**Product**
A 15-inch heavy-lift quadcopter, flown by on-board video, with a cargo box slung underneath. We sell it from our catalogue to survey crews, flight labs and small delivery operators, who repair it themselves. Volume is 1,000 a year.

**Why**
These customers carry small, dense loads to places without a road. Light video drones can't lift them, and large cargo drones don't fit in a car.

**Targets**
- Payload 8 kg; the sling carries it at 2 g (160 N).
- Box takes a 140 x 55 x 90 mm parcel. Unhooking and opening it needs no tools.
- Lasting power 5.3 kW; rotors up to 8,400 rpm.
- Short-term thrust at least 1.6 times the loaded weight.
- At least 7 minutes of loaded hover, with a fifth of the charge left.
- At most 4 kg with the empty box, without batteries.
- Stands within a 1 m square, propellers fitted.
- Camera angle adjustable by at least 25 degrees between flights.
- A crash at one corner must not cost the customer the whole frame.

**Must fit**
- Two customer-owned 8-cell, 8 Ah lithium packs (29.6 V, 33.6 V full) with XT90 plugs, held by 20 to 25 mm webbing.
- 19 mm camera with M2 side threads.
- Video transmitter with M3 holes on a 30.5 mm square.
- Video antenna with SMA thread.

**Use**
- Outdoors in dry weather, with dust and damp grass.
- Launched from the customer's stand, so no landing gear.
- The pilot's switch or a lost radio link stops all rotors.

**Cost and making**
- Middle of the market: price matters, but not above lifting capacity.
- We are a small routing and machining shop. Moulds must repay themselves at this volume, and assembly is by hand with ordinary tools.

**Design reasoning**

**What 8 kg asks of four rotors**

I budget 3.21 kg for the aircraft with its empty box: frame 850 g, motors 1,320 g, propellers 240 g, electrics 350 g, hanger and box 450 g. With 8 kg of cargo and about 2.8 kg of packs, I size for 14 kg. Each rotor then holds 14 x 9.81 / 4 = 34 N in hover. Flat out I want 74 N from it, and that is the arm's load case. The sling's case is 160 N.

Fifteen-inch propellers are 381 mm across. I set the motors 342 mm from the centre, on arms at 44 degrees to the crosswise axis. That spaces them 492 mm across and 475 mm along, leaving 94 mm between neighbouring blade tips. The whole aircraft measures 873 x 856 mm.

**A frame whose arms change one at a time**

A one-piece X would need fewer bolts. It would need a blank of about 560 x 540 mm in 10 mm sheet, of which the arms fill a seventh, and one crash would scrap it. I use four separate arms, clamped between a 3 mm belly plate and a 4 mm lower plate by three M4 bolts each. A root key between the arms lines them up until the bolts are tight. Eight 30 mm standoffs carry a 3 mm deck, 141 mm wide, with rubber pads and strap slots for the packs.

The arms, key and plates are to be routed from carbon twill in epoxy. The model still lists phenolic laminate, which must be changed before release. Aluminium arms would weigh about 1.7 times as much. Real phenolic sheet costs several times less, but it is only about an eighth as stiff. Carbon is strong enough: at the outermost bolt the moment is 74 N x 264 mm = 19.5 N m. On a section 23.7 mm wide and 10 mm deep that gives 49 MPa, about a tenth of the 500 MPa that such sheet bears.

Stiffness decides the material. At 55 GPa, the 247 mm of free arm rises 74 x 247³ / (3 x 55,000 x 2,333) = 2.9 mm at full thrust, and about 1.3 mm in hover. With some 0.42 kg at its end, the arm swings at about 39 Hz. The flight controller must be tuned round that, and it is the first thing I'll test. 

**Turning the propellers directly**

A small geared motor would weigh less, but it adds a reducer that wears beside every propeller. I choose direct outrunners with a 48 x 22 mm stator at 380 rpm/V, which gives 0.025 N m/A. Hover takes about 0.92 N m at 5,800 rpm, and a lasting 5.3 kW takes up to 1.55 N m. A 16 mm stator would be rated at only 1.2 N m. At the same current density torque grows with length, so 22 mm gives 1.2 x 22 / 16 = 1.65 N m (66 A), for about 70 g more a motor. The motor peaks at 2 N m (80 A), at 8,400 rpm.

An aluminium base carries the stator and two 696 bearings. The aluminium bell holds a steel flux ring and 14 magnets. Lift runs from the shaft through a washer into the lower bearing's inner ring, and a wave spring preloads both bearings with 20 N. The shaft slides into them, so the rotor comes out after one screw. At 2 N m, the 6 mm shaft sees 50 MPa of shear where it is tapped. The hub stands 20 mm above the bell on bare shaft, so tilting the aircraft quickly also bends the shaft; that needs a test.

The three-blade propellers are moulded in PA6-GF30, two of each hand. Two blades of the same total area would need a 45 mm chord instead of 30. The hub is screwed to an aluminium flange through brass sleeves, so the nylon doesn't carry the screws' clamping force. I estimate the blade's first mode at 165 Hz, against 140 Hz of rotation at 8,400 rpm. Damp softens nylon, so the mode must be worked out for damp blades, then tested too.

**Current and heat**

Four speed controllers in the body would put 4 x 7 W in hover, and more in a climb, into a bay 30 mm high. I put one on each arm, under the propeller's wash, with an extruded heat sink. Supply leads run along the arm through an XT90 pair, so a damaged arm unplugs.

Both packs feed sockets in the tail. The flight controller holds the total to 180 A, or 240 A for 10 s. At 29.6 V, 180 A is 5.3 kW. That is 90 A a socket, its full rating, so both packs must always be plugged in. With one unplugged, the other's socket would carry twice its rating. The power board therefore has a current shunt behind each socket's plus lead. The flight controller reads both with the rotors idling, and refuses take-off unless both packs deliver. The motor rail has no fuse, since a blown one would drop the aircraft. A separate 3 A fuse protects the 12 V and 5 V supplies.

The camera hangs between two cheeks on M2 screws, and an arc slot gives it 0 to 30 degrees. Friction holds it; a servo would add mass for a setting made on the ground.

**Hanging the box**

The hanger sits 56 mm forward of the middle, clear of the belly's 32 mm bore and the stack screws. Packs strapped 55 mm aft offset part of this: (8.45 x 56 - 2.8 x 55) / 14 leaves the balance 23 mm forward. The front rotors then carry 23 / 238 = 10 % more than the mean, which is 1.01 N m and still under the rating.

A single line would let the box spin. I use two bent wire links from a turned yoke to the box's ends. They pull about 25 degrees from plumb, so at 2 g each takes 80 / cos 25° = 88 N. The snap hooks are rated at 250 N. A hand knob clamps the yoke under the hanger plate, and an R-clip keeps it on.

The box, lid and corner guards are moulded in ASA; the box and lid have 2 mm main walls. Folded sheet would avoid the moulds, but the latches, studs and rim would become separate pieces. Stainless lugs inside the end walls take the weight. The lid only props them apart, against 80 x tan 25° = 37 N at 2 g.

**Putting it together**

Key and arms go on the belly plate, then the lower plate with its press nuts, and the bolts come up from below. Motors are built and their rotors balanced on the bench. Controllers, stack, tail mount and camera follow, then deck, hanger and box. The propellers go on last, after a check of rotor directions. To change an arm, the owner takes off the packs and the cargo, unplugs the supply lead, lifts the deck to reach the signal plug, cuts the plug tie and takes out three bolts. For a front arm, the hanger plate must come off first, as it blocks the way out of the innermost bolt.

**Check against the brief**

- Payload 8 kg: thrust and the arms' strength are met by calculation; steady flight is to be tested. The box holds about 1.3 litres, so only dense cargo reaches 8 kg.
- Sling at 160 N: the hooks hold it 2.8 times over (250 / 88); the wire links and the box's walls and floor are to be tested.
- Parcel: met; the floor is about 163 x 61 mm inside, with 111 mm under the lid's well.
- Opening without tools: met, with two hooks and two latches. Carrying the full box by its lid handle loads the latches: to be tested.
- 5.3 kW: not shown yet. Each motor gives 0.92 x (5.3 / 2.8)^(2/3) = 1.41 N m, and the front pair 10 % more, 1.55 N m, only 6 % under the 1.65 scaled from a shorter stator. With a 16 mm stator the limit would be about 2.8 x (1.2 / 1.01)^1.5 = 3.6 kW. The sockets carry 5.3 kW with no margin if the packs share it evenly, so the flight controller must also hold each socket to its rating, which isn't in the model yet. The sharing, and the heat in motors and controllers, is to be tested.
- 8,400 rpm: met on paper for a single rotor. Sharing 240 A, all four together reach about 5,800 x √1.86 = 7,900 rpm. Blade resonance is to be worked out for damp blades, then tested.
- Thrust: power rises from 2.8 kW in hover to 7.1 kW for 10 s, so thrust rises by (7.1 / 2.8)^(2/3) = 1.86. Met by calculation.
- Hover: 12.8 Ah at 95 A lasts 8.1 minutes at 14 kg, but 7.6 at 14.6 kg. That is under a tenth above the 7 asked, on an estimated current, so a loaded hover must be timed.
- Mass: the budget is 3.21 kg, and the finished pieces may come to about 3.8 kg. Under 4 kg either way, but 3.8 by only 5 % on an estimate, so this is open until the aircraft is weighed. At 3.8 kg the take-off mass is 14.6 kg, about 4 % over the 14 kg used here. Hover then lasts 8.1 / 1.04^1.5 = 7.6 minutes, and thrust is 1.86 / 1.04 = 1.79 times the weight.
- 1 m square: met, 873 x 856 mm.
- Camera: met, 30 degrees.
- Corner crash: met for arm and motor, which change alone. Whether the arm breaks before the plates must be worked out for a crash load.
- Packs, webbing, camera, transmitter and antenna: met, with two XT90 sockets, slots at least 30 mm long, 19 mm between the cheeks, M3 holes at 30.5 mm and an SMA jack. Each pack may be 66 mm wide, less any webbing between the two; the buyer must confirm theirs.
- Dry outdoor use with dust and damp grass: to be tested. The motors are open so that air can cool them, and rain is excluded.
- Stopping: met by the switch or a lost link, though in the air either one drops the aircraft. The manual must forbid flight over people, and call for a radio whose stop switch is guarded against a stray touch. The hazard stays open: the buyer must be asked whether a lost link should land the aircraft first.
- Launch from a stand: met; there is no landing gear.
- Cost: not costed. The moulds are the main question at 1,000 a year, and must be priced before release.
- Assembly with ordinary tools: open; the tools for pressing and for balancing the rotors must be settled.

design.py (build123d, millimetres) builds the pieces and their assembly, and ends with product, the parts list, where each made piece names the folder of its shop programs. Its other words: bodies: what moves as one, the first standing still; joins: how the copies of a body hold; joints: a tree, each at 0 in the pose drawn; holds_by: the pair that keeps a setting, or hand, or load; lifted: off the floor for this move; stops: copies that meet at the end of a range; cables: drawn only; order: each copy with the way it comes from, and how far; show: about six seconds of the product at work; slack: loose by nature, but captive; in_place: wound, tied or threaded where it sits; carries: the load of its use; yearly: how many are made in a year; spec: the ratings, loads, sizes and flows of such a product; drives: what moves each axis; tools: tool points with their payload; balances: it walks, flies, swims or balances; tolerances: datums, sizes and fits that matter, by piece. Part 1 of 3:

FILE: design.py
"""15-inch heavy-lift FPV quadcopter with a slung cargo box. The nose points to -y; +x is the aircraft's left."""
import math

from build123d import *


# ---------------------------------------------------------------- frame
LAMINATE = "phenolic laminate"
ARM_TOP, ARM_T, ARM_W = 279, 10, 28
BELLY_T, LOWER_T, DECK_T, BAY_H = 3, 4, 3, 30
ARM_Z = ARM_TOP - ARM_T
BELLY_Z, BAY_Z = ARM_Z - BELLY_T, ARM_TOP + LOWER_T
DECK_Z = BAY_Z + BAY_H
MOTOR_R, ARM_SPLAY = 342, 44
ARM_ANGLES = (-ARM_SPLAY, ARM_SPLAY - 180, 180 - ARM_SPLAY, ARM_SPLAY)
ROTORS = ("front left", "front right", "rear right", "rear left")
BLADE_ANGLES = (-98, 35, 70, 150)
ARM_ROOT = [(27, 6, 3), (41, ARM_W / 2, 10)]  # tongue that sits in the root key
ARM_TIP = [(MOTOR_R - 38, ARM_W / 2, 50), (MOTOR_R - 13, 21, 15), (MOTOR_R + 16, 21, 10), (MOTOR_R + 52, 0, 5)]
ARM_BOLTS = (44, 61, 78)
SHAFT_RELIEF_D = 12
KEY_W, KEY_BORE, KEY_PLAY = 62, 32, 0.15  # the bore goes on through both plates
STACK = 30.5  # 30.5 mm M3 stack pattern
M2_HOLE, M3_HOLE, M4_HOLE, M6_HOLE = 2.2, 3.3, 4.3, 6.4
CLINCH = {3: (4.2, 6.3, 1.5), 4: (5.4, 7.9, 2), 6: (8.7, 11, 4)}  # shank, body and height of self-clinching nuts
POST_D, POST_THREAD = 6, 8
NOSE_POST, MID_POST, TAIL_POST = (26.5, -191), (27, 74), (22, 184)
POSTS = [(s * x, y) for x, y in (NOSE_POST, (MID_POST[0], -MID_POST[1]), MID_POST, TAIL_POST) for s in (1, -1)]
BODY_SIDE = [(31, -196, 4), (31, -163, 5), (44.5, -151, 6), (44.5, -92, 30), (70.5, -77, 4),
             (70.5, 75, 4), (44.5, 88, 30), (44.5, 141, 6), (33, 150, 5), (33, 182, 10), (22, 193, 10)]
DECK_NOSE = [(0, -187, 55), (22, -196, 4)]
RAIL_SLOTS = [(36.5, -115.5, 69, 5), (36.5, 110, 63, 5)]  # x, y, length, width
WING_SLOTS = [(64.5, -49, 42, 4), (64.5, 0, 34, 4), (64.5, 48, 42, 4)]
SPINE_SLOTS = [(0, -46, 32, 4), (0, 0, 30, 4), (0, 46, 32, 4)]
NOSE_SLOTS = [(-142, 10), (-155, 11)]  # y, length; 2.5 wide
NOSE_HOLE = (21, -146, 4)
DECK_WINDOW = [(29.5, -20, 2), (40.5, -29, 2), (40.5, 29, 2), (29.5, 20, 2)]
DECK_VENT = [(5, 75, 1.6), (21, 85, 1.6), (7, 85, 1.6)]
WING_WINDOW = [(40, -10, 4), (59, -26, 4), (59, 26, 4), (40, 10, 4)]
BAY_WINDOWS = [(-56, 32, 34), (56, 32, 34), (-104, 42, 36), (-143, 32, 22), (112, 18, 30), (168, 40, 18)]  # y, width, length
BELLY_SIDE = [(18, -78, 5), (26, -64, 5), (38, -64, 5), (57, -80, 5), (68, -70, 5),
              (68, 70, 5), (57, 80, 5), (32, 58, 8)]
PAD_T = 3
END_PAD = [(0, 99, 30), (17, 92, 6), (28, 92, 2), (28, 119, 2), (22, 125, 2)]
SIDE_PAD = [(7.5, 6, 2), (5.5, 9, 2), (5.5, 28, 2), (0, 28, 2), (-6, 20, 2)]
BATTERY_X, SIDE_PAD_X, SIDE_PAD_Y = 33, 23.5, 45

# ---------------------------------------------------------------- camera
CAMERA_W, CHEEK_T = 19, 3  # 19 mm micro camera with M2 side screws
CAMERA_Y, CAMERA_H, LOCK_R, TILT, CAMERA_WASHER_T = -181, 14.5, 7, 30, 0.3
CHEEK = [(-158, 0, 1), (-193, 0, 1), (-197, 15, 25), (-190, BAY_H, 1), (-162, BAY_H, 1), (-167, 16, 12)]
TAB_Y, TAB_L, TAB_PLAY, RELIEF_D = -177, 14, 0.15, 2.4

# ---------------------------------------------------------------- motor, z from the arm's top
BELL_D, BELL_TOP, BOSS_D, BOSS_TOP = 56, 40.5, 24, 43
CONE_D, CONE_TIP_D, CONE_TOP = 15, 9, 46
BASE_D, BASE_RIM, BASE_T, MOTOR_PCD = 50, 4.5, 6, 30  # four M4 on a 30 mm circle
BEARING_D, BEARING_W, BEARING_SHOULDER = 15, 5, 12.6  # 696 ball bearings
BEARING_Z, BEARING_SEAT = (2, 29), BEARING_D - 0.01
TUBE_D, TUBE_TOP, STATOR_SEAT_D = 19, BEARING_Z[1] + BEARING_W, 23
STATOR_D, STATOR_Z, STATOR_H, SLOTS, END_TURN = 48, 10, 22, 12, 3
TOOTH_W, SHOE_T, SLOT_MOUTH, CORE_HUB_D = 3.6, 1.6, 2.4, 23.8  # 1.7 T in the teeth and 1.3 T in the hub
COIL = [(12.6, 6), (21.6, 9.4)]  # radius and width at each end
LINK_RING, LEAD_R, LEAD_PITCH = (18.2, 21.5), 19, 3.4  # the coils' links lie outboard of the motor screws' tips
POLES, AIR_GAP, MAGNET_T, MAGNET_ARC, BOND = 14, 0.4, 1.4, 18, 0.05
RING_BORE = STATOR_D + 2 * (AIR_GAP + MAGNET_T + BOND)  # leaves 2.15 of steel behind the magnets, at 1.65 T
RING_Z, RING_TOP, SPIGOT_L = 6.5, 34.5, 4
SKIRT_BORE, SKIRT_L = 54, 2.5  # thin below the magnets, with a cone that leads them in
MAGNET_TOP, POCKET_W = STATOR_Z + STATOR_H, 8.2  # pockets in the spigot space the magnets and stop them
BELL_BORE, BELL_CEILING, BELL_HUB_D = 49.4, 38.5, 12
VENTS, VENT_R, VENT_D, VENT_ARC, VENT_TOP = 6, 31.5, 16, 10, 37
BASE_WINDOW_R, BASE_WINDOW_W, BASE_WINDOW_ARC, LEAD_NOTCH = 18, 8, 34, 12
SHAFT_D = 6
JOURNAL_D = SHAFT_D - 0.01  # g6: it slides into both inner rings by hand, so that the wave spring can preload them
SHAFT_Z, SHAFT_THREAD = BEARING_Z[0], 8  # a washer on the shaft's end takes the lift straight to the lower inner ring
SPRING_H, SHAFT_COLLAR_D, SHAFT_COLLAR_T, BELL_SEAT_D = 2, 8.6, 1, 7  # the collar stops the bell and presses the wave spring
BELL_HUB_Z = TUBE_TOP + SPRING_H + SHAFT_COLLAR_T
KNURLS = [(BELL_SEAT_D + 0.08, 39, 43), (SHAFT_D + 0.08, 68, 73)]  # diameter, from, to; they carry the torque from bell to flange

# ---------------------------------------------------------------- propeller, z from the hub's underside
PROP_R, BLADES, HUB_Z, HUB_D, HUB_H = 190.5, 3, 66, 30, 18
HUB_HOLE_D, HUB_HOLE_R, HUB_BORE, HUB_DRAFT = 6.5, 9.5, 6, 0.6
HUB_SCREWS, HUB_CORE_D = 4, 4.5  # M3 on a 19 mm circle
FLANGE_D, FLANGE_T, PILOT_D, PILOT_TOP, PILOT_FLOOR, FLANGE_PLAY = 25.5, 5, 9, 12, 2.5, 0.15  # the hub is screwed on a flange that lies inside it
LIMITER_D, LIMITER_L, LIMITER_RIM = 4.6, 6.5, 0.6  # brass sleeves take the screws' force, so the nylon can't creep
HUB_WEB_TOP, SHAFT_TOP = FLANGE_T + LIMITER_L, HUB_Z + PILOT_TOP - PILOT_FLOOR
EDGE_T, EDGE_LAND = 0.8, 0.6  # the level land under the trailing edge keeps it square
BLADE = [  # radius; trailing and leading edge in plan; their heights; thickness. The thick root flares into the hub, and keeps the blade's first mode above the speed of rotation
    (9, -9, 11.4, 4.5, 8, 10.6), (22, -8.5, 8.4, 3.5, 10.5, 8.4), (36, -10, 9, 2.2, 13.4, 5.8), (52, -13, 10, 1.4, 15.6, 4.2),
    (72, -16, 10.5, 2, 16.2, 3.2), (96, -17, 10.5, 3.7, 15.8, 2.8), (124, -15, 9.5, 6.5, 15, 2.4), (150, -11.5, 8.5, 9, 14.5, 2),
    (170, -8.5, 7.5, 10.4, 14.2, 1.7), (183, -6, 6, 11.3, 13.8, 1.5), (PROP_R, -4.5, 0.5, 11.8, 12.8, 1.2)]
AIRFOIL = [(0.25, 0.55), (0.5, 0.9), (0.7, 1), (0.88, 0.72)]  # share of the chord from the trailing edge, share of the thickness
ROOT_R, ROOT_FOIL = 30, [(0.2, 0.58), (0.42, 0.95), (0.62, 1), (0.84, 0.64)]  # inside this radius the section is nearly oval
ROOT_HOLLOW = [(13, 1.8, 5, 12.4), (22, 1.8, 4.6, 12), (36, 4, 4.8, 12.4), (56, 6, 4.6, 12)]  # radius, middle, half width and top of the arch under the root

# ---------------------------------------------------------------- speed controllers and wiring on the arms
ESC_R, ESC_L, ESC_W, PCB_T = 250.5, 57, ARM_W, 1.6
SINK_L, SINK_BASE, SINK_H, LEDGE_L, SEAT_T, GAP_PAD_T = 43, 2, 6.5, 3.5, 3, 2
FILM_L, FILM_W, FILM_T = 62, ARM_W, 0.25
CAP_PAD = (16, 7, 6)
BRIDGE_X, MOSFET_H, CHIP_H = 1.8, 1.6, 1  # the MOSFETs stand outboard of BRIDGE_X, the chips inboard
SEAT_WINDOW = (-4, 29, 22)  # x, length and width of the room for the parts under the board
SINK_GROOVES, GROOVE_W, SINK_PANEL_W, SINK_PANEL_H = (5.4, 8.6, 11.8), 2, 6.6, 5
SINK_Z = SEAT_T + PCB_T + GAP_PAD_T
TIE_W, TIE_T, TIE_X = 2.5, 1, (SINK_L - LEDGE_L) / 2
CAP_D, CAP_L, CAP_H, CAP_PITCH, CAP_X = 12.5, 25, 11.5, 5, -25.5
ESC_SUPPLY, ESC_PHASE, ESC_SIGNAL_X = (-25.1, 9.5), (25, 9.2), (-27, -24)  # solder pads
BATTERY_D, SUPPLY_D, PHASE_D, CORE_D = 6.3, 4.2, 3.2, 0.9  # silicone wire of 8, 12, 14 and 28 AWG
BATTERY_HOLE, SUPPLY_HOLE, PHASE_HOLE, CAP_HOLE, SIGNAL_HOLE = 4.8, 3.3, 2.5, 1, 0.7  # plated holes for the leads
PLUG_R, PLUG_L, PLUG_W, PLUG_T, PLUG_TILT, PLUG_PITCH, PLUG_SHEATH = 154, 46, 22, 11, 14, 11, 12  # XT90 pair
PLUG_TIE_IN = 4  # a tie over the outboard sheath holds the pair to the arm
SLEEVE_R, SLEEVE_L, SLEEVE_T, SLEEVE_PITCH = 179, 26, 0.3, 9.2
LEAD_TIE_R, LEAD_TIE_PITCH, LEAD_TIE_H = 285, 8, 5.6  # the phase leads where the tie crosses them

# ---------------------------------------------------------------- inside the body, heights from the lower plate
PDB_W, PDB_T, PDB_CORNER, FC_W = 74, 2, 10, 54
SPACER_L, GROMMET_T = 6, 2
PDB_H = CLINCH[3][2] + SPACER_L
GROMMET_H = PDB_H + PDB_T + SPACER_L
FC_H, FC_HOLE = GROMMET_H + GROMMET_T, 4
FC_ESC_Y, FC_CAMERA_X, FC_REAR_X = 9, 11.4, 6  # sockets
PDB_ARM_PAD, PDB_BATTERY_X, PDB_BATTERY_Y = (40, 5.5), (-15, -5, 5, 15), 30
PDB_SHUNT, PDB_SHUNT_Y = (3.2, 6.4, 0.9), 23  # one inboard of each battery's plus pad
VTX_Y, VTX_W, VTX_H, VTX_T, VTX_FLANGE, RX_Y = 112, 37, 8, 11, 3, 143
FAN_W, FAN_T = 25, 6  # on the transmitter's fins; it draws from the bay's open sides
SOCKET_X, SOCKET_Y, SOCKET_L, SOCKET_W, SOCKET_PITCH = 16.5, 164.5, 20.9, 10.3, 11  # XT90
BOOT_WALL, BOOT_Z, BOOT_LEAD_H, BUSH_D, BUSH_L = 1.2, 2, 7, 8.3, 3  # the socket's boot under the deck
SMA_Y, SMA_D, SHELF_T = 203, 6.35, 5  # SMA, 1/4-36
WHIP = [(0, 0), (5, 30), (22, 66), (49, 104), (73, 129)]  # aft and up from the plug
WHIP_D, CAP_TILT, DOME_D, DOME_H = 3.2, 36, 34, 16
DIPOLE_Y, DIPOLE_H, DIPOLE_L, DIPOLE_D, DIPOLE_HUB = 195, 15, 172, 6, 22
CLIP_GRIP, CLIP_END_PLAY = 0.08, 0.2  # the clip squeezes the hub, between two shoulders
CLIP_NECK, COAX_HOLE, COAX_H = 6.4, 4, 20.7  # the neck leaves 1.2 over and under the dipole's lead

# ---------------------------------------------------------------- cargo
CARGO_Y, HANGER_POST_L, HANGER_PITCH, HANGER_T = -56, 15, 24, 4
HANGER = [(18, -33, 8), (33, -18, 8), (33, -2, 4), (40, 7, 4), (40, 17, 4), (16, 33, 8)]  # a key passes it to the front arms' bolts
HANGER_Z = BELLY_Z - HANGER_POST_L - HANGER_T
YOKE_D, YOKE_H, YOKE_ROUND, YOKE_FLAT, SPOT_FACE_D, PIN_DROP = 62, 40, 9, 30.4, 10, 11
YOKE_WALL, YOKE_BORE, YOKE_STEP, YOKE_FLOOR, LOBE_W, LOBE_ARC = 1.6, 48, 7.5, 2.5, 13, 134  # a thin cup, left thick behind each pin
LOBE_R = YOKE_D / 2 - YOKE_WALL - LOBE_W / 2
YOKE_BOSS_D, YOKE_LEAD_IN = 14, 11  # the knob clamps through it
DOWEL_X, DOWEL_D, DOWEL_L, DOWEL_HOLE = 27.5, 3, 10, 3.2  # two dowels key the yoke to the hanger plate
RING_SEAT_D, RING_SEAT_H = 9.6, 1.2  # a 1.5 mm O-ring, squeezed by 20 %, brakes the knob
YOKE_Z, PIN_Z = HANGER_Z - YOKE_H, HANGER_Z - PIN_DROP
KNOB_D, KNOB_T, KNOB_STEM, KNOB_H, KNOB_THREAD, FLUTES, FLUTE_D, FLUTE_R = 32, 6, 16, 25, 12, 6, 10, 19
BOLT_Z, BOLT_L = HANGER_Z + HANGER_T + CLINCH[6][2], 80
SAFETY_D, SAFETY_HOLE, SAFETY_Z = 1.6, 2, YOKE_Z - KNOB_H - 1.5  # an R-clip through the bolt keeps the knob on
PIN_D, PIN_L, NECK_D, NECK_L = 13, 2, 7, 12  # head and neck; the long neck lets the link's eye lean 30 degrees to each side
WIRE_D, EYE_R, EYE_ARC, EYE_NECK, KINK_R, LINK_STUB = 3, 6, 304, 60, 8, 2  # each eye closes to 1 mm, so that a slack link keeps its 3 mm hook
HOOK_R, HOOK_EYE_R, HOOK_SPAN, HOOK_HEEL, HOOK_NOSE, GATE_T = 6, 3.5, 17.5, 3, 2, 0.5  # 3 x 30 snap hook on its wire's centre line; it frees the lug, and so the lid, by hand
HOOK_LEAN = math.degrees(math.asin((HOOK_R - HOOK_EYE_R) / HOOK_SPAN))
BOX_L, BOX_W, BOX_H, BOX_R, WALL, DRAFT = 172, 70, 123, 6, 2, 1  # sizes at the mouth
FLOOR_R, FLOOR_INNER_R = 2.5, 1
CORNER_R, MOUTH_R = WALL / 2, 0.8  # the lid's inside corners, and the edge of the box that lies in them
GUARD_T, GUARD_L, GUARD_H, GUARD_DRAFT = 1.5, 17, 13, 3.5
RIM_Z, RIM_H, RIM_OUT = BOX_H - 14, 8, 5
RIB_Y, RIB_W, RIB_OUT = 25, (1.2, 3, 3.2), (1.2, 3.8, 3.8)  # on the end walls; at the guard, under the rim and inside it
LUG_W, LUG_T, LUG_Z, LUG_HOLE = 14, 2, BOX_H + 11, 7
LUG_SCREW_Z, LUG_SCREW_PITCH, LUG_FOOT = RIM_Z - 6, 11, (20, 10)  # inside the end wall, behind the latch
LID_H, LID_PLAY, PANEL_H, LID_PANEL = 2.2, 0.3, 3, (144, 62)
WELL, WELL_DEPTH, WELL_R, WELL_DRAFT = (58, 44), 11, 6, 10  # room for the fingers under the handle
LID_RIB_X, LID_RIB = 59, (20, 2.6, 2.5)
STUD, STUD_D, STUD_H = (42, 19), 10, 10
LATCH_W, LATCH_T, LATCH_DROP, LATCH_WINDOW, CATCH = 40, 2, 18, 28, 1.3
HANDLE_W, HANDLE_T, HANDLE_H, HANDLE_TOP, HANDLE_FOOT, HANDLE_SLOPE, HANDLE_BEND = 14, 2, 13, 44, 14, 55, 2
LID_TOP = BOX_H + LID_H + PANEL_H
HANDLE_RUN = HANDLE_H / math.tan(math.radians(HANDLE_SLOPE))
HANDLE_HOLE = HANDLE_TOP / 2 + HANDLE_RUN + HANDLE_FOOT - 5

UP = (Align.CENTER, Align.CENTER, Align.MIN)
DOWN = (Align.CENTER, Align.CENTER, Align.MAX)
SIDES = (1, -1)


# ================================================================ sketches
def rounded(corners):
    """A polygon through (x, y, corner radius)."""
    with BuildSketch() as sketch:
        turn = sum(a[0] * b[1] - a[1] * b[0] for a, b in zip(corners, corners[1:] + corners[:1]))
        Polygon(*[c[:2] for c in (corners if turn > 0 else corners[::-1])], align=None)
        for x, y, radius in corners:
            if radius:
                fillet(sketch.vertices().sort_by_distance((x, y, 0))[0], radius)
    return sketch.sketch


def across_y(half):
    """The corners of an outline from its +x half."""
    return half + [(-x, y, r) for x, y, r in reversed(half) if x]


def across_x(half):
    return half + [(x, -y, r) for x, y, r in reversed(half) if y]


def turned(points):
    """The half section of a round piece from (radius, z) or (radius, z, corner radius)."""
    return Plane.XZ * rounded([(*p, 0)[:3] for p in points])


def square_pattern(pitch, y=0):
    return [(a * pitch / 2, y + b * pitch / 2) for a in SIDES for b in SIDES]


def polar(radius, angle, side=0):
    """The point at a radius along a direction, and to its left."""
    c, s = math.cos(math.radians(angle)), math.sin(math.radians(angle))
    return radius * c - side * s, radius * s + side * c


def slots(rows):
    """Slots along y on both sides, from (x, y, length, width)."""
    with BuildSketch() as sketch:
        for x, y, length, width in rows:
            with Locations(*{(x, y), (-x, y)}):
                SlotOverall(length, width, rotation=90)
    return sketch.sketch


def tapered(length, width, radius, z0, z1, draft, edge=0):
    """A rounded block with the given sizes at z0, which narrows toward z1 by the draft angle; edge rounds it there."""
    less = abs(z1 - z0) * math.tan(math.radians(draft))
    with BuildPart() as block:
        for z, d in ((z0, 0), (z1, less)):
            with BuildSketch(Plane.XY.offset(z)):
                RectangleRounded(length - 2 * d, width - 2 * d, radius - d)
        loft(ruled=True)
        if edge:
            fillet(block.edges().group_by(Axis.Z)[-1 if z1 > z0 else 0], edge)
    return block.part


def rim_at(part, z, length, width, centre=(0, 0)):
    """The edges of the level loop of that size, where a wall stands on a face."""
    loops = [(wire, wire.bounding_box()) for face in part.faces() for wire in face.inner_wires()]
    return min(loops, key=lambda loop: (loop[1].center() - Vector(*centre, z)).length + (loop[1].size - Vector(length, width)).length)[0].edges()


ARM_BOLT_PLACES = [polar(r, a) for a in ARM_ANGLES for r in ARM_BOLTS]
STACK_PLACES, VTX_PLACES, HANGER_PLACES = square_pattern(STACK), square_pattern(STACK, VTX_Y), square_pattern(HANGER_PITCH, CARGO_Y)
MOTOR_SCREWS = [polar(MOTOR_PCD / 2, a) for a in (45, 135, 225, 315)]
HUB_SCREW_PLACES = [polar(HUB_HOLE_R, 360 * k / HUB_SCREWS) for k in range(HUB_SCREWS)]
DOWEL_PLACES, LUG_SCREWS = [(s * DOWEL_X, 0) for s in SIDES], [(s * LUG_SCREW_PITCH / 2, 0) for s in SIDES]
ESC_SUPPLY_PADS, ESC_CAP_PADS = [(ESC_SUPPLY[0], s * ESC_SUPPLY[1]) for s in (-1, 1)], [(CAP_X, s * CAP_PITCH / 2) for s in (-1, 1)]  # plus first
ESC_PHASE_PADS, ESC_SIGNAL_PADS = [(ESC_PHASE[0], s * ESC_PHASE[1]) for s in (-1, 0, 1)], [(x, 0) for x in ESC_SIGNAL_X]
PDB_BATTERY_PADS = [(x, PDB_BATTERY_Y) for x in PDB_BATTERY_X]  # plus and minus in turn
PDB_ARM_PADS = [[polar(PDB_ARM_PAD[0], a, s * PDB_ARM_PAD[1]) for s in (-1, 1)] for a in ARM_ANGLES]
TAB_SLOTS = [((CAMERA_W + CHEEK_T) / 2, TAB_Y, TAB_L + CHEEK_T + 2 * TAB_PLAY, CHEEK_T + 2 * TAB_PLAY)]


# ================================================================ frame
def arm_outline():
    return rounded(across_x(ARM_ROOT + ARM_TIP))


def make_arm():
    with BuildPart() as arm:
        extrude(arm_outline(), ARM_T)
        with Locations(*[(r, 0) for r in ARM_BOLTS], *[(MOTOR_R + x, y) for x, y in MOTOR_SCREWS]):
            Hole(M4_HOLE / 2)
        with Locations((MOTOR_R, 0)):
            Hole(SHAFT_RELIEF_D / 2)
    return arm.part


def make_root_key():  # lines up the four arm roots until their bolts are tight
    with BuildPart() as key:
        with BuildSketch() as plan:
            Rectangle(KEY_W, KEY_W)
            root = offset(arm_outline(), KEY_PLAY, mode=Mode.PRIVATE)
            with Locations(*[Rot(0, 0, a) for a in ARM_ANGLES]):
                add(root, mode=Mode.SUBTRACT)
            fillet([v for v in plan.vertices() if max(abs(v.X), abs(v.Y)) > KEY_W / 2 - 0.01], 1)
            Circle(KEY_BORE / 2, mode=Mode.SUBTRACT)
        extrude(amount=ARM_T)
        with Locations(*STACK_PLACES):
            Hole(M3_HOLE / 2)
    return key.part


def wing_windows():
    with BuildSketch() as sketch:
        add(rounded(WING_WINDOW))
        mirror(about=Plane.YZ)
    return sketch.sketch


def make_belly_plate():
    with BuildPart() as plate:
        extrude(rounded(across_y(BELLY_SIDE)), BELLY_T)
        extrude(wing_windows(), BELLY_T, dir=(0, 0, 1), mode=Mode.SUBTRACT)
        with Locations(*ARM_BOLT_PLACES):
            Hole(M4_HOLE / 2)
        with Locations(*STACK_PLACES, *HANGER_PLACES):
            Hole(M3_HOLE / 2)
        Hole(KEY_BORE / 2)
    return plate.part


def make_lower_plate():
    with BuildPart() as plate:
        with BuildSketch():
            add(rounded(across_y(BODY_SIDE)))
            add(slots(RAIL_SLOTS + WING_SLOTS[1:2] + TAB_SLOTS), mode=Mode.SUBTRACT)
            add(wing_windows(), mode=Mode.SUBTRACT)
            for y, width, length in BAY_WINDOWS:
                with Locations((0, y)):
                    RectangleRounded(width, length, 5, mode=Mode.SUBTRACT)
        extrude(amount=LOWER_T)
        with Locations(*ARM_BOLT_PLACES):
            Hole(CLINCH[4][0] / 2)
        with Locations(*STACK_PLACES):
            Hole(CLINCH[3][0] / 2)
        with Locations(*POSTS, *VTX_PLACES):
            Hole(M3_HOLE / 2)
        Hole(KEY_BORE / 2)
    return plate.part


def make_deck():
    with BuildPart() as deck:
        with BuildSketch():
            add(rounded(across_y(DECK_NOSE + BODY_SIDE)))
            add(slots(RAIL_SLOTS + WING_SLOTS + SPINE_SLOTS + TAB_SLOTS), mode=Mode.SUBTRACT)
            for y, length in NOSE_SLOTS:
                with Locations((0, y)):
                    SlotOverall(length, 2.5, mode=Mode.SUBTRACT)
            for a in SIDES:
                add(rounded([(a * x, y, r) for x, y, r in DECK_WINDOW]), mode=Mode.SUBTRACT)
                for b in SIDES:
                    add(rounded([(a * x, b * y, r) for x, y, r in DECK_VENT]), mode=Mode.SUBTRACT)
            with Locations(*[(s * SOCKET_X, SOCKET_Y) for s in SIDES]):
                RectangleRounded(SOCKET_L + 0.3, SOCKET_W + 0.3, 1.6, mode=Mode.SUBTRACT)
        extrude(amount=DECK_T)
        with Locations(*POSTS):
            Hole(M3_HOLE / 2)
        with Locations(*[(s * NOSE_HOLE[0], NOSE_HOLE[1]) for s in SIDES]):
            Hole(NOSE_HOLE[2] / 2)
    return deck.part


def make_camera_cheek():
    """Drawn flat: x runs aft, y up from the lower plate."""
    with BuildPart() as cheek:
        with BuildSketch():
            add(rounded(CHEEK))
            with Locations((TAB_Y, (BAY_H + DECK_T - LOWER_T) / 2)):
                RectangleRounded(TAB_L, LOWER_T + BAY_H + DECK_T, 0.5)
            with Locations(*[(TAB_Y + s * (TAB_L + RELIEF_D) / 2, h) for s in SIDES for h in (0, BAY_H)]):
                Circle(RELIEF_D / 2, mode=Mode.SUBTRACT)  # lets the tab's shoulder seat
            with BuildLine(mode=Mode.PRIVATE):
                swing = CenterArc((CAMERA_Y, CAMERA_H), LOCK_R, -TILT, TILT)
            SlotArc(swing, M2_HOLE, mode=Mode.SUBTRACT)
        extrude(amount=CHEEK_T)
        with Locations((CAMERA_Y, CAMERA_H)):
            Hole(M2_HOLE / 2)
    return cheek.part


def standoff(length, thread):
    with BuildPart() as post:
        Cylinder(POST_D / 2, length, align=UP)
        chamfer(post.edges().filter_by(GeomType.CIRCLE), 0.3)
        with Locations(Location((0, 0, length)), Location((0, 0, 0), (180, 0, 0))):
            Hole(1.5, thread)
            Hole(1.25, thread + 2)
    return post.part


def make_standoff():
    return standoff(BAY_H, POST_THREAD)


def make_hanger_standoff():  # tapped right through
    return standoff(HANGER_POST_L, HANGER_POST_L)


def make_end_pad():
    with BuildPart() as pad:
        extrude(rounded(across_y(END_PAD)), PAD_T)
    return pad.part


def make_side_pad():
    with BuildPart() as pad:
        extrude(rounded(across_x(SIDE_PAD)), PAD_T)
    return pad.part


# ================================================================ motor
def make_motor_base():
    seat, shoulder, low, high = BEARING_SEAT / 2, BEARING_SHOULDER / 2, BEARING_Z[0] + BEARING_W, BEARING_Z[1]
    tube = TUBE_D / 2 - BOND / 2
    with BuildPart() as base:
        revolve(turned([(seat + 0.3, 0), (BASE_D / 2 - 0.5, 0), (BASE_D / 2, 0.5), (BASE_D / 2, BASE_RIM), (BASE_D / 2 - 5, BASE_T),
                        (STATOR_SEAT_D / 2, BASE_T), (STATOR_SEAT_D / 2, STATOR_Z), (tube, STATOR_Z), (tube, TUBE_TOP - 0.5), (tube - 0.5, TUBE_TOP),
                        (seat + 0.3, TUBE_TOP), (seat, TUBE_TOP - 0.3), (seat, high), (shoulder, high), (shoulder, low), (seat, low), (seat, 0.3)]), Axis.Z)
        with BuildSketch():  # lightening windows, and the notch for the three leads
            for angle in (-90, 0, 90):
                with BuildLine(mode=Mode.PRIVATE):
                    arc = CenterArc((0, 0), BASE_WINDOW_R, angle - BASE_WINDOW_ARC / 2, BASE_WINDOW_ARC)
                SlotArc(arc, BASE_WINDOW_W)
            with Locations((-BASE_D / 2, 0)):
                RectangleRounded(BASE_D - 2 * BASE_WINDOW_R + BASE_WINDOW_W, LEAD_NOTCH, 3)
        extrude(amount=BASE_T, mode=Mode.SUBTRACT)
        with Locations(*MOTOR_SCREWS):
            Cylinder(2, BASE_T, align=UP, mode=Mode.SUBTRACT)
    return base.part


def make_bell():
    bore, spigot, foot = BELL_SEAT_D / 2, (RING_BORE - BOND) / 2, RING_TOP - SPIGOT_L
    with BuildPart() as bell:
        revolve(turned([(bore, BELL_HUB_Z + 0.4), (bore + 0.4, BELL_HUB_Z), (BELL_HUB_D / 2, BELL_HUB_Z), (BELL_HUB_D / 2, BELL_CEILING),
                        (BELL_BORE / 2, BELL_CEILING), (BELL_BORE / 2, foot), (spigot, foot), (spigot, RING_TOP),
                        (BELL_D / 2, RING_TOP), (BELL_D / 2, BELL_TOP, 3), (BOSS_D / 2, BELL_TOP), (BOSS_D / 2, BOSS_TOP - 1.5), (BOSS_D / 2 - 1.5, BOSS_TOP),
                        (CONE_D / 2, BOSS_TOP), (CONE_TIP_D / 2, CONE_TOP), (bore, CONE_TOP)]), Axis.Z)
        with BuildSketch(Plane.XY.offset(foot)):  # magnet pockets
            with PolarLocations(spigot, POLES):
                Rectangle(5, POCKET_W)
        extrude(amount=MAGNET_TOP - foot, mode=Mode.SUBTRACT)
        with BuildSketch(Plane.XY.offset(RING_TOP)):  # air slots under the shoulder
            for k in range(VENTS):
                with BuildLine(mode=Mode.PRIVATE):
                    arc = CenterArc((0, 0), VENT_R, 360 * k / VENTS - VENT_ARC / 2, VENT_ARC)
                SlotArc(arc, VENT_D)
        extrude(amount=VENT_TOP - RING_TOP, mode=Mode.SUBTRACT)
    return bell.part


def make_flux_ring():
    with BuildPart() as ring:
        with Locations((0, 0, RING_Z)):
            Cylinder(BELL_D / 2, RING_TOP - RING_Z, align=UP)
        Hole(RING_BORE / 2)
        chamfer(ring.edges().filter_by(GeomType.CIRCLE).group_by(Axis.Z)[-1].sort_by(SortBy.RADIUS)[0], 0.3)
        revolve(turned([(0, RING_Z), (SKIRT_BORE / 2, RING_Z), (SKIRT_BORE / 2, RING_Z + SKIRT_L), (RING_BORE / 2, STATOR_Z), (0, STATOR_Z)]), Axis.Z, mode=Mode.SUBTRACT)
    return ring.part


def make_shaft():
    r, journal, seat, collar, under = SHAFT_D / 2, JOURNAL_D / 2, BELL_SEAT_D / 2, SHAFT_COLLAR_D / 2, BELL_HUB_Z - SHAFT_COLLAR_T
    with BuildPart() as shaft:
        revolve(turned([(0, SHAFT_Z), (journal - 0.3, SHAFT_Z), (journal, SHAFT_Z + 0.3), (journal, under), (collar, under), (collar, BELL_HUB_Z), (seat, BELL_HUB_Z),
                        (seat, CONE_TOP - 0.5), (r, CONE_TOP), (r, SHAFT_TOP - 0.3), (r - 0.3, SHAFT_TOP), (0, SHAFT_TOP)]), Axis.Z)
        for d, start, end in KNURLS:
            with Locations((0, 0, start)):
                Cylinder(d / 2, end - start, align=UP)
        with Locations(Location((0, 0, SHAFT_TOP)), Location((0, 0, SHAFT_Z), (180, 0, 0))):
            Hole(1.5, SHAFT_THREAD)
            Hole(1.25, SHAFT_THREAD + 2)
    return shaft.part


def make_propeller_flange():  # pressed on the shaft's end down to its floor
    r, rim, pilot, floor = SHAFT_D / 2, FLANGE_D / 2, PILOT_D / 2, PILOT_TOP - PILOT_FLOOR
    with BuildPart() as flange:
        revolve(turned([(r + 0.4, 0), (rim - 0.4, 0), (rim, 0.4), (rim, FLANGE_T - 0.4), (rim - 0.4, FLANGE_T), (pilot, FLANGE_T), (pilot, PILOT_TOP - 0.5),
                        (pilot - 0.5, PILOT_TOP), (M3_HOLE / 2, PILOT_TOP), (M3_HOLE / 2, floor), (r, floor), (r, 0.4)]), Axis.Z)
        with Locations(*HUB_SCREW_PLACES):
            Hole(1.5)
    return flange.part


def make_stator_core():
    with BuildPart() as core:
        with BuildSketch(Plane.XY.offset(STATOR_Z)):
            Circle(STATOR_D / 2)
            Circle(STATOR_D / 2 - SHOE_T, mode=Mode.SUBTRACT)
            with PolarLocations(STATOR_D / 2, SLOTS, start_angle=180 / SLOTS):
                Rectangle(6, SLOT_MOUTH, mode=Mode.SUBTRACT)
            with PolarLocations(0, SLOTS):
                Rectangle(STATOR_D / 2 - SHOE_T / 2, TOOTH_W, align=(Align.MIN, Align.CENTER))
            Circle(CORE_HUB_D / 2)
            Circle(TUBE_D / 2, mode=Mode.SUBTRACT)
        extrude(amount=STATOR_H)
    return core.part


def make_winding():  # twelve coils, their links underneath and three lead ends
    with BuildPart() as coil:
        for x, width in COIL:
            with BuildSketch(Plane.YZ.offset(x)):
                with Locations((0, STATOR_Z + STATOR_H / 2)):
                    RectangleRounded(width, STATOR_H + 2 * END_TURN, 2.8)
        loft(ruled=True)
        with Locations((0, 0, STATOR_Z)):
            Box(STATOR_D, TOOTH_W, STATOR_H, align=UP, mode=Mode.SUBTRACT)
    with BuildPart() as winding:
        with PolarLocations(0, SLOTS):
            add(coil.part)
        with Locations((0, 0, STATOR_Z - END_TURN - 0.6)):
            Cylinder(LINK_RING[1], 1.2, align=UP)
            Cylinder(LINK_RING[0], 1.2, align=UP, mode=Mode.SUBTRACT)
        with Locations(*[(-LEAD_R, s * LEAD_PITCH, 1) for s in (-1, 0, 1)]):
            Cylinder(1, STATOR_Z - END_TURN - 1.2, align=UP)
    return winding.part


def make_magnet():
    inner = STATOR_D / 2 + AIR_GAP
    with BuildPart() as magnet:
        revolve(turned([(inner, STATOR_Z), (inner + MAGNET_T, STATOR_Z), (inner + MAGNET_T, MAGNET_TOP), (inner, MAGNET_TOP)]), Axis.Z, MAGNET_ARC)
    return magnet.part


# ================================================================ propellers
def blade_section(row, hand):
    """A flat-bottomed airfoil with blunt edges; hand 1 turns anticlockwise from above."""
    x, y0, y1, z0, z1, thick = row
    slope = (z1 - z0) / (y1 - y0)
    rise = thick * math.hypot(1, slope) - EDGE_T - slope * EDGE_LAND / 2
    at = lambda u, up: (hand * (y0 + u * (y1 - y0)), z0 + u * (z1 - z0) + up)
    with BuildSketch(Plane.YZ.offset(x)) as section:
        with BuildLine():
            Spline(at(0, EDGE_T / 2), *[at(u, EDGE_T / 2 + t * rise) for u, t in (ROOT_FOIL if x < ROOT_R else AIRFOIL)], at(1, EDGE_T / 2))
            Polyline(at(1, EDGE_T / 2), at(1, -EDGE_T / 2), (hand * (y0 + EDGE_LAND), z0 - EDGE_T / 2), at(0, -EDGE_T / 2), at(0, EDGE_T / 2))
        make_face()
    return section.sketch


def root_hollow(hand):  # cores the blade's root from below, to a wall that moulds without voids
    with BuildPart() as hollow:
        for x, y, half_width, top in ROOT_HOLLOW:
            with BuildSketch(Plane.YZ.offset(x)):
                with Locations((hand * y, 0)):
                    Ellipse(top, half_width, rotation=-90)
        loft()
    return hollow.part


def propeller_moulding(hand):
    """With its centre still closed, where the gate feeds the three blades alike."""
    slope, hollow = math.tan(math.radians(HUB_DRAFT)), root_hollow(hand)
    with BuildPart() as blade:
        loft([blade_section(row, hand) for row in BLADE])
        add(hollow, mode=Mode.SUBTRACT)
    with BuildPart() as prop:
        Cone(HUB_D / 2, HUB_D / 2 - HUB_H * slope, HUB_H, align=UP)
        with PolarLocations(0, BLADES):
            add(blade.part)
        for d, depth in ((FLANGE_D + 2 * FLANGE_PLAY, FLANGE_T), (PILOT_D + FLANGE_PLAY, PILOT_TOP + 0.5)):  # seats for the flange and its pilot
            Cone(d / 2 + depth * slope, d / 2, depth, align=UP, mode=Mode.SUBTRACT)
        with Locations(*[(x, y, HUB_WEB_TOP) for x, y in HUB_SCREW_PLACES]):
            Cone(HUB_HOLE_D / 2, HUB_HOLE_D / 2 + (HUB_H - HUB_WEB_TOP) * slope, HUB_H - HUB_WEB_TOP, align=UP, mode=Mode.SUBTRACT)
            Hole(LIMITER_D / 2, HUB_WEB_TOP)
        with PolarLocations(HUB_HOLE_R + 0.5, HUB_SCREWS, start_angle=180 / HUB_SCREWS):  # cored from below
            Cone(HUB_CORE_D / 2 + HUB_H * slope, HUB_CORE_D / 2, HUB_H - 3, align=UP, mode=Mode.SUBTRACT)
    return prop.part


def propeller(hand):
    moulding = propeller_moulding(hand)
    with BuildPart() as prop:
        add(moulding)
        Hole(HUB_BORE / 2)
    return prop.part


def make_propeller_ccw():
    return propeller(1)


def make_propeller_cw():
    return propeller(-1)


# ================================================================ speed controller
def make_esc_board():
    with BuildPart() as board:
        with BuildSketch():
            RectangleRounded(ESC_L, ESC_W, 1.5)
        extrude(amount=PCB_T)
        for places, d in ((ESC_SUPPLY_PADS, SUPPLY_HOLE), (ESC_PHASE_PADS, PHASE_HOLE), (ESC_CAP_PADS, CAP_HOLE), (ESC_SIGNAL_PADS, SIGNAL_HOLE)):
            with Locations(*places):
                Hole(d / 2)
    return board.part


def make_esc_film():
    with BuildPart() as film:
        with BuildSketch():
            RectangleRounded(FILM_L, FILM_W, 2)
        extrude(amount=FILM_T)
    return film.part


def make_capacitor_pad():  # carries the can, so that its leads don't
    with BuildPart() as pad:
        with BuildSketch():
            RectangleRounded(*CAP_PAD[:2], 1)
        extrude(amount=CAP_PAD[2])
    return pad.part


def make_esc_seat():  # leaves room for the parts under the board
    with BuildPart() as seat:
        with BuildSketch():
            RectangleRounded(SINK_L, ESC_W, 1)
            with Locations((SEAT_WINDOW[0], 0)):
                RectangleRounded(*SEAT_WINDOW[1:], 1, mode=Mode.SUBTRACT)
        extrude(amount=SEAT_T)
    return seat.part


def make_thermal_pad():
    with BuildPart() as pad:
        with BuildSketch():
            RectangleRounded(SINK_L, ESC_W, 1)
        extrude(amount=GAP_PAD_T)
        with Locations((BRIDGE_X, 0)):  # pressed thin over the six MOSFETs
            Box(SINK_L, ESC_W, MOSFET_H - 0.1, align=(Align.MIN, Align.CENTER, Align.MIN), mode=Mode.SUBTRACT)
        with Locations((1, 0)):  # and less so over the chips
            Box(SINK_L, ESC_W - 1.6, CHIP_H - 0.4, align=UP, mode=Mode.SUBTRACT)
    return pad.part


def sink_section():
    """(y, z) round the extrusion: a flat middle and four fins on each side."""
    half = [(ESC_W / 2, 0), (ESC_W / 2, SINK_H)]
    for y in reversed(SINK_GROOVES):
        half += [(y + GROOVE_W / 2, SINK_H), (y + GROOVE_W / 2, SINK_BASE), (y - GROOVE_W / 2, SINK_BASE), (y - GROOVE_W / 2, SINK_H)]
    half += [(SINK_PANEL_W / 2, SINK_H), (SINK_PANEL_W / 2, SINK_PANEL_H)]
    return half + [(-y, z) for y, z in reversed(half)]


def make_heat_sink():
    with BuildPart() as sink:
        with BuildSketch(Plane.YZ):
            Polygon(*sink_section(), align=None)
        extrude(amount=SINK_L / 2, both=True)
        with Locations(*[(s * TIE_X, 0, SINK_BASE) for s in SIDES]):  # ledges for the ties
            Box(LEDGE_L, ESC_W, SINK_H, align=UP, mode=Mode.SUBTRACT)
    return sink.part


def cable_tie(width, top, slope=0):
    """Round the arm and over what lies on it, whose top falls outboard by the slope; z from the arm's top."""
    with BuildPart() as tie:
        for grow, mode in ((TIE_T, Mode.ADD), (0, Mode.SUBTRACT)):
            for x in (-TIE_W / 2, TIE_W / 2):
                with BuildSketch(Plane.YZ.offset(x)):
                    add(rounded(across_y([(ARM_W / 2 + grow, -ARM_T - grow, grow), (ARM_W / 2 + grow, 0, 0),
                                          (width / 2 + grow, top + grow - x * math.tan(math.radians(slope)), grow)])))
            loft(ruled=True, mode=mode)
        with Locations((0, ARM_W / 2 + 2.2, -3)):
            Box(4.4, 3.6, 4.4)
    return tie.part


def make_capacitor():
    """Lies inboard of the board, with its leads bent down into it."""
    end = -ESC_L / 2 - 1
    with BuildPart() as capacitor:
        with BuildSketch(Plane.YZ.offset(end)):
            with Locations((0, CAP_H)):
                Circle(CAP_D / 2)
        extrude(amount=-CAP_L)
        fillet(capacitor.edges().filter_by(GeomType.CIRCLE), 1)
        for y in (CAP_PITCH / 2, -CAP_PITCH / 2):
            with BuildLine():
                FilletPolyline((end - 1, y, CAP_H), (CAP_X, y, CAP_H), (CAP_X, y, SEAT_T - 1), radius=1.5)
            with BuildSketch(Plane((end - 1, y, CAP_H), z_dir=(1, 0, 0))):
                Circle(0.4)
            sweep()
    return capacitor.part


def make_arm_plug():
    """A mated XT90 pair in its sheaths, with the seam between its halves; the origin is the outboard lower edge."""
    half = PLUG_L / 2 - PLUG_SHEATH - 0.3
    with BuildPart() as plug:
        start = 0
        for length, less in ((PLUG_SHEATH, 0), (half, 1.2), (0.6, 2.4), (half, 1.2), (PLUG_SHEATH, 0)):
            with BuildSketch(Plane.YZ.offset(-start)):
                with Locations((0, PLUG_T / 2)):
                    RectangleRounded(PLUG_W - less, PLUG_T - less, 2.5)
            extrude(amount=-length)
            start += length
    return plug.part


def make_lead_sleeve():
    """Clear sleeve, shrunk over an arm's two supply leads."""
    high = SUPPLY_D + 0.2
    with BuildPart() as tube:
        with BuildSketch(Plane.YZ):
            with Locations((0, high / 2 + SLEEVE_T)):
                SlotCenterToCenter(SLEEVE_PITCH, high + 2 * SLEEVE_T)
                SlotCenterToCenter(SLEEVE_PITCH, high, mode=Mode.SUBTRACT)
        extrude(amount=SLEEVE_L / 2, both=True)
    return tube.part


# ================================================================ inside the body
def make_power_board():
    with BuildPart() as board:
        with BuildSketch() as plan:
            Rectangle(PDB_W, PDB_W)
            chamfer(plan.vertices(), PDB_CORNER)
        extrude(amount=PDB_T)
        for places, d in ((STACK_PLACES, M3_HOLE), (PDB_BATTERY_PADS, BATTERY_HOLE), (sum(PDB_ARM_PADS, []), SUPPLY_HOLE)):
            with Locations(*places):
                Hole(d / 2)
    return board.part


def make_battery_shunt():
    with BuildPart() as shunt:
        Box(*PDB_SHUNT, align=UP)
    return shunt.part


def make_flight_controller():
    with BuildPart() as board:
        with BuildSketch():
            RectangleRounded(FC_W, FC_W, 3)
        extrude(amount=PCB_T)
        with Locations(*STACK_PLACES):
            Hole(FC_HOLE / 2)
    return board.part


def make_grommet():
    top = 2 * GROMMET_T + PCB_T
    with BuildPart() as grommet:
        revolve(turned([(1.5, 0), (3, 0), (3, GROMMET_T), (FC_HOLE / 2, GROMMET_T), (FC_HOLE / 2, top - GROMMET_T), (3, top - GROMMET_T), (3, top), (1.5, top)]), Axis.Z)
    return grommet.part


def make_transmitter():
    with BuildPart() as unit:
        with BuildSketch():
            RectangleRounded(VTX_W, VTX_W, 3)
        extrude(amount=VTX_T)
        with Locations(*[(x, y, VTX_FLANGE) for x, y in square_pattern(VTX_W - 4)]):
            Box(11, 11, VTX_T, align=UP, mode=Mode.SUBTRACT)
        with Locations(*[(x, 0, VTX_T - 4) for x in range(-8, 9, 4)]):
            Box(2.4, VTX_W, 4, align=UP, mode=Mode.SUBTRACT)
        with Locations(*STACK_PLACES):
            Hole(1.6)
        with BuildSketch(Plane.XY.offset(VTX_T)):  # the fan's frame, hub and struts
            RectangleRounded(FAN_W, FAN_W, 4)
            Circle(FAN_W / 2 - 1, mode=Mode.SUBTRACT)
            Circle(5)
            with PolarLocations(8, 7):
                Rectangle(8, 0.8)
        extrude(amount=FAN_T)
    return unit.part


def make_receiver():
    with BuildPart() as unit:
        Box(11, 18, 4, align=UP)
        fillet(unit.edges().filter_by(Axis.Y), 1)
    return unit.part


def make_camera():
    """The origin is on the tilt axis; the lens looks along -y."""
    with BuildPart() as camera:
        with Locations((0, 2.5, 0)):
            Box(CAMERA_W, 15, CAMERA_W)
        fillet(camera.edges().filter_by(Axis.Y), 2)
        revolve(rounded([(0, -5, 0), (6, -5, 0), (6, -10, 0), (8, -11, 0), (8, -17, 0.6), (6.4, -17, 0), (5.5, -15.8, 0), (0, -16.8, 0)]), Axis.Y)
        with Locations(*[Location((s * CAMERA_W / 2, y, 0), (0, 90 * s, 0)) for s in SIDES for y in (0, LOCK_R)]):
            Hole(1, 4)
    return camera.part


def make_battery_socket():
    """Right-angle XT90 with pins; its boot covers the solder cups, and the leads leave forward; z from the lower plate."""
    top, mouth_depth = BAY_H + DECK_T, 11
    pins = [s * SOCKET_PITCH / 2 for s in SIDES]
    with BuildPart() as socket:
        with BuildSketch(Plane.XY.offset(BOOT_Z)):
            RectangleRounded(SOCKET_L + 2 * BOOT_WALL, SOCKET_W + 2 * BOOT_WALL, 2)
        extrude(amount=BAY_H - BOOT_Z)
        with BuildSketch(Plane.XY.offset(BAY_H)):
            RectangleRounded(SOCKET_L, SOCKET_W, 1.6)
        extrude(amount=DECK_T)
        with BuildSketch(Plane.XY.offset(top)) as mouth:
            Rectangle(SOCKET_L - 2, SOCKET_W - 2)
            chamfer(mouth.vertices().group_by(Axis.X)[-1], 2.2)
        extrude(amount=-mouth_depth, mode=Mode.SUBTRACT)
        with Locations(*[(x, 0, top - mouth_depth) for x in pins]):
            Cylinder(2.25, mouth_depth - 1, align=UP)
        with BuildSketch(Plane.XZ):
            with Locations(*[(x, BOOT_LEAD_H) for x in pins]):
                Circle(BUSH_D / 2)
        extrude(amount=SOCKET_W / 2 + BOOT_WALL + BUSH_L)
    return socket.part

def make_tail_mount():
    """Sits over the tail standoffs and carries both battery sockets and both antennas; z from the lower plate."""
    front, rear, half = SOCKET_Y - 9, TAIL_POST[1] + 5, SOCKET_X + SOCKET_L / 2 + 3.5
    with BuildPart() as mount:
        extrude(rounded(across_y([(half, front, 2), (half, SOCKET_Y + 9, 2), (TAIL_POST[0] + 5, rear - 8, 2), (TAIL_POST[0] + 5, rear, 4)])), BAY_H)
        with BuildSketch(Plane.XY.offset(BAY_H)):  # shelf for the SMA jack
            with Locations((0, SMA_Y - 8)):
                SlotCenterToCenter(16, 15, rotation=90)
        extrude(amount=-SHELF_T)
        with BuildSketch(Plane.YZ):  # clip for the dipole
            with Locations((DIPOLE_Y, DIPOLE_H)):
                Circle(DIPOLE_D / 2 + 1.1)
                Rectangle(DIPOLE_Y - rear + 1, CLIP_NECK, align=(Align.MAX, Align.CENTER))
                Circle((DIPOLE_D - CLIP_GRIP) / 2, mode=Mode.SUBTRACT)
                Rectangle(DIPOLE_D, DIPOLE_D - 0.7, align=(Align.MIN, Align.CENTER), mode=Mode.SUBTRACT)
        extrude(amount=8, both=True)
        for s in SIDES:  # a forked shoulder at each end of the dipole's hub
            with BuildSketch(Plane.YZ.offset(s * (DIPOLE_HUB / 2 + CLIP_END_PLAY + 1))):
                with Locations((DIPOLE_Y, DIPOLE_H)):
                    Circle(DIPOLE_D / 2 + 1.1)
                    Rectangle(DIPOLE_Y - rear + 1, DIPOLE_D + 2.2, align=(Align.MAX, Align.CENTER))
                    with Locations((DIPOLE_D / 2, 0)):
                        SlotCenterToCenter(DIPOLE_D, 2.2, mode=Mode.SUBTRACT)
            extrude(amount=1, both=True)
        with BuildSketch(Plane.XY.offset(BOOT_Z)):  # socket seats, open in front for the battery leads
            with Locations(*[(s * SOCKET_X, SOCKET_Y) for s in SIDES]):
                RectangleRounded(SOCKET_L + 2 * BOOT_WALL + 0.5, SOCKET_W + 2 * BOOT_WALL + 0.5, 2)
                Rectangle(SOCKET_PITCH + BUSH_D + 0.7, SOCKET_W, align=(Align.CENTER, Align.MAX))
        extrude(amount=BAY_H, mode=Mode.SUBTRACT)
        with Locations((0, rear - 8.5, 0)):  # lightening
            Box(34, 13, BAY_H - SHELF_T, align=UP, mode=Mode.SUBTRACT)
        for h, end in ((DIPOLE_H, DIPOLE_Y), (COAX_H, rear)):  # ways for both coaxial leads
            with Locations(Location((0, front, h), (90, 0, 0))):
                Hole(COAX_HOLE / 2, end - front)
        with Locations(*[(s * TAIL_POST[0], TAIL_POST[1]) for s in SIDES]):
            Hole(POST_D / 2 + 0.15)
        with Locations((0, SMA_Y, BAY_H)):
            Hole(SMA_D / 2 + 0.15, SHELF_T)
    return mount.part


def make_sma_jack():
    """Right-angle bulkhead jack; its flange bears under the shelf at z = 0."""
    with BuildPart() as jack:
        Cylinder(SMA_D / 2, 13, align=UP)
        Box(7, 7, 6.4, align=DOWN)
    return jack.part


def make_antenna_plug():
    with BuildPart() as plug:
        with BuildSketch():
            RegularPolygon(4, 6, major_radius=False)
        extrude(amount=8)
        Cylinder(3, 15, align=UP)
        Cylinder(SMA_D / 2, 5, align=UP, mode=Mode.SUBTRACT)
    return plug.part


def make_video_antenna():
    """Semi-rigid whip, bent aft by hand, with its capped head; the origin is the top of the plug."""
    way = (0, math.sin(math.radians(CAP_TILT)), math.cos(math.radians(CAP_TILT)))
    with BuildPart() as head:
        revolve(turned([(0, -8), (2.2, -8), (3.2, 0), (DOME_D / 2, 0, 2), (DOME_D / 2 - 1, DOME_H, 10), (0, DOME_H)]), Axis.Z)
    with BuildPart() as antenna:
        with BuildLine():
            Spline(*[(0, y, z) for y, z in WHIP], tangents=((0, 0, 1), way))
        with BuildSketch():
            Circle(WHIP_D / 2)
        sweep()
        with Locations(Location((0, *WHIP[-1]), (-CAP_TILT, 0, 0))):
            add(head.part)
    return antenna.part


def make_control_antenna():
    with BuildPart() as dipole:
        Cylinder(0.8, DIPOLE_L - 2, rotation=(0, 90, 0))
        Cylinder(DIPOLE_D / 2, DIPOLE_HUB, rotation=(0, 90, 0))
        with Locations(*[(s * (DIPOLE_L / 2 - 8), 0, 0) for s in SIDES]):
            Cylinder(1.5, 16, rotation=(0, 90, 0))
    return dipole.part


# ================================================================ cargo hanger
def make_hanger_plate():
    with BuildPart() as plate:
        extrude(rounded(across_y(HANGER)), HANGER_T)
        with Locations(*square_pattern(HANGER_PITCH)):
            Hole(M3_HOLE / 2)
        with Locations(*DOWEL_PLACES):
            Hole(DOWEL_HOLE / 2)
        Hole(CLINCH[6][0] / 2)
    return plate.part


def make_sling_yoke():
    boss, lead_in = YOKE_BOSS_D / 2, (YOKE_LEAD_IN - M6_HOLE) / 2
    with BuildPart() as yoke:
        revolve(turned([(M6_HOLE / 2, 0), (YOKE_D / 2, 0, YOKE_ROUND), (YOKE_D / 2, YOKE_H - 0.5), (YOKE_D / 2 - 0.5, YOKE_H), (YOKE_BORE / 2, YOKE_H),
                        (YOKE_BORE / 2, YOKE_FLOOR), (boss, YOKE_FLOOR), (boss, YOKE_H), (YOKE_LEAD_IN / 2, YOKE_H), (M6_HOLE / 2, YOKE_H - lead_in)]), Axis.Z)
        with BuildSketch(Plane.XY.offset(YOKE_STEP)):
            for angle in (90, 270):
                with BuildLine(mode=Mode.PRIVATE):
                    arc = CenterArc((0, 0), LOBE_R, angle - LOBE_ARC / 2, LOBE_ARC)
                SlotArc(arc, LOBE_W)
        extrude(amount=YOKE_H, mode=Mode.SUBTRACT)
        with Locations(*[(x, y, YOKE_H) for x, y in DOWEL_PLACES]):
            Hole(DOWEL_D / 2, DOWEL_L - HANGER_T)
        with Locations(*[Location((s * YOKE_FLAT, 0, YOKE_H - PIN_DROP), (0, 90 * s, 0)) for s in SIDES]):
            Cylinder(SPOT_FACE_D / 2, 2, align=UP, mode=Mode.SUBTRACT)
            Hole(2, 8)
    return yoke.part


def make_yoke_knob():
    with BuildPart() as knob:
        revolve(turned([(0, 0), (KNOB_D / 2 - 1, 0), (KNOB_D / 2, 1), (KNOB_D / 2, KNOB_T - 1), (KNOB_D / 2 - 1, KNOB_T), (KNOB_STEM / 2, KNOB_T, 2),
                        (KNOB_STEM / 2, KNOB_H - 0.5), (KNOB_STEM / 2 - 0.5, KNOB_H), (0, KNOB_H)]), Axis.Z)
        with PolarLocations(FLUTE_R, FLUTES):
            Hole(FLUTE_D / 2)
        with Locations((0, 0, KNOB_H)):
            Hole(RING_SEAT_D / 2, RING_SEAT_H)
            Hole(M6_HOLE / 2, KNOB_H - KNOB_THREAD)
            Hole(3)
    return knob.part


def make_hanger_bolt():
    blank = hexagon(10, 4, shank=(6, BOLT_L))
    with BuildPart() as bolt:
        add(blank)
        with Locations(Location((0, 0, SAFETY_Z - BOLT_Z), (90, 0, 0))):
            Hole(SAFETY_HOLE / 2)
    return bolt.part


def make_safety_clip():  # the straight leg goes through the bolt, and the bent one snaps round it
    with BuildPart() as clip:
        with BuildLine():
            FilletPolyline((0, -9), (0, 20), (7, 20), (7, 14), (1.8, 6), (4, 0), (1.9, -5.5), (4, -9), radius=2.5)
        with BuildSketch(Plane.XZ.offset(9)):
            Circle(SAFETY_D / 2)
        sweep()
    return clip.part


def make_sling_pin():
    neck, head, top = NECK_D / 2, PIN_D / 2, NECK_L + PIN_L
    with BuildPart() as pin:
        revolve(turned([(M4_HOLE / 2, 0), (neck - 0.3, 0), (neck, 0.3), (neck, NECK_L), (head - 0.5, NECK_L), (head, NECK_L + 0.5), (head, top), (M4_HOLE / 2, top)]), Axis.Z)
    return pin.part


def make_sling_lug():
    """Drawn flat: y runs up from its two screws."""
    eye, (wide, high) = LUG_Z - LUG_SCREW_Z, LUG_FOOT
    with BuildPart() as lug:
        extrude(rounded(across_y([(wide / 2, -high / 2, 3), (wide / 2, high / 2, 3), (LUG_W / 2, high, 5), (LUG_W / 2, eye + LUG_W / 2, 6)])), LUG_T)
        with Locations(*LUG_SCREWS):
            Hole(M3_HOLE / 2)
        with Locations((0, eye)):
            Hole(LUG_HOLE / 2)
    return lug.part


def make_snap_hook():
    """Drawn flat, round the middle of the bend that takes the lug; the mouth is on the +x side."""
    side = HOOK_SPAN * math.cos(math.radians(HOOK_LEAN))
    heel = polar(HOOK_R, HOOK_LEAN, side - HOOK_HEEL)
    with BuildPart() as hook:
        with BuildLine():
            Line(heel, polar(HOOK_R, HOOK_LEAN, side))
            eye = CenterArc((0, HOOK_SPAN), HOOK_EYE_R, HOOK_LEAN, 180 - 2 * HOOK_LEAN)
            Line(eye @ 1, polar(HOOK_R, 180 - HOOK_LEAN))
            bend = CenterArc((0, 0), HOOK_R, 180 - HOOK_LEAN, 180 + 2 * HOOK_LEAN)
            Line(bend @ 1, polar(HOOK_R, HOOK_LEAN, HOOK_NOSE))
        with BuildSketch(Plane(heel, z_dir=polar(0, HOOK_LEAN, 1))):
            Circle(WIRE_D / 2)
        sweep()
    return hook.part


def make_hook_gate():
    """The leaf spring that shuts the hook's mouth; it is set in the heel and presses on the inside of the nose."""
    root = HOOK_SPAN * math.cos(math.radians(HOOK_LEAN)) - HOOK_HEEL
    tip = HOOK_R - WIRE_D / 2 + 0.2
    with BuildPart() as gate:
        with BuildSketch():
            Polygon(*[polar(r, HOOK_LEAN, along) for r, along in ((tip, 0.5), (tip, HOOK_NOSE), (HOOK_R, root), (HOOK_R - GATE_T, root), (tip - GATE_T, HOOK_NOSE), (tip - GATE_T, 0.5))], align=None)
        extrude(amount=1.2, both=True)
    return gate.part


def wall_x(z):
    """The inside of the box's end wall at a height."""
    return BOX_L / 2 - WALL - (BOX_H - z) * math.tan(math.radians(DRAFT))


EYE_SAG = EYE_R - WIRE_D / 2 - NECK_D / 2  # the upper eye hangs on top of the pin's neck
LINK_AT = (YOKE_FLAT + NECK_L - WIRE_D / 2 - 0.1, PIN_Z - EYE_SAG)
HOOK_AT = (wall_x(LUG_Z + LUG_HOLE / 2) - LUG_T / 2, LUG_Z + LUG_HOLE / 2 + math.sqrt((HOOK_R - WIRE_D / 2) ** 2 - (LUG_T / 2) ** 2) - 0.05)
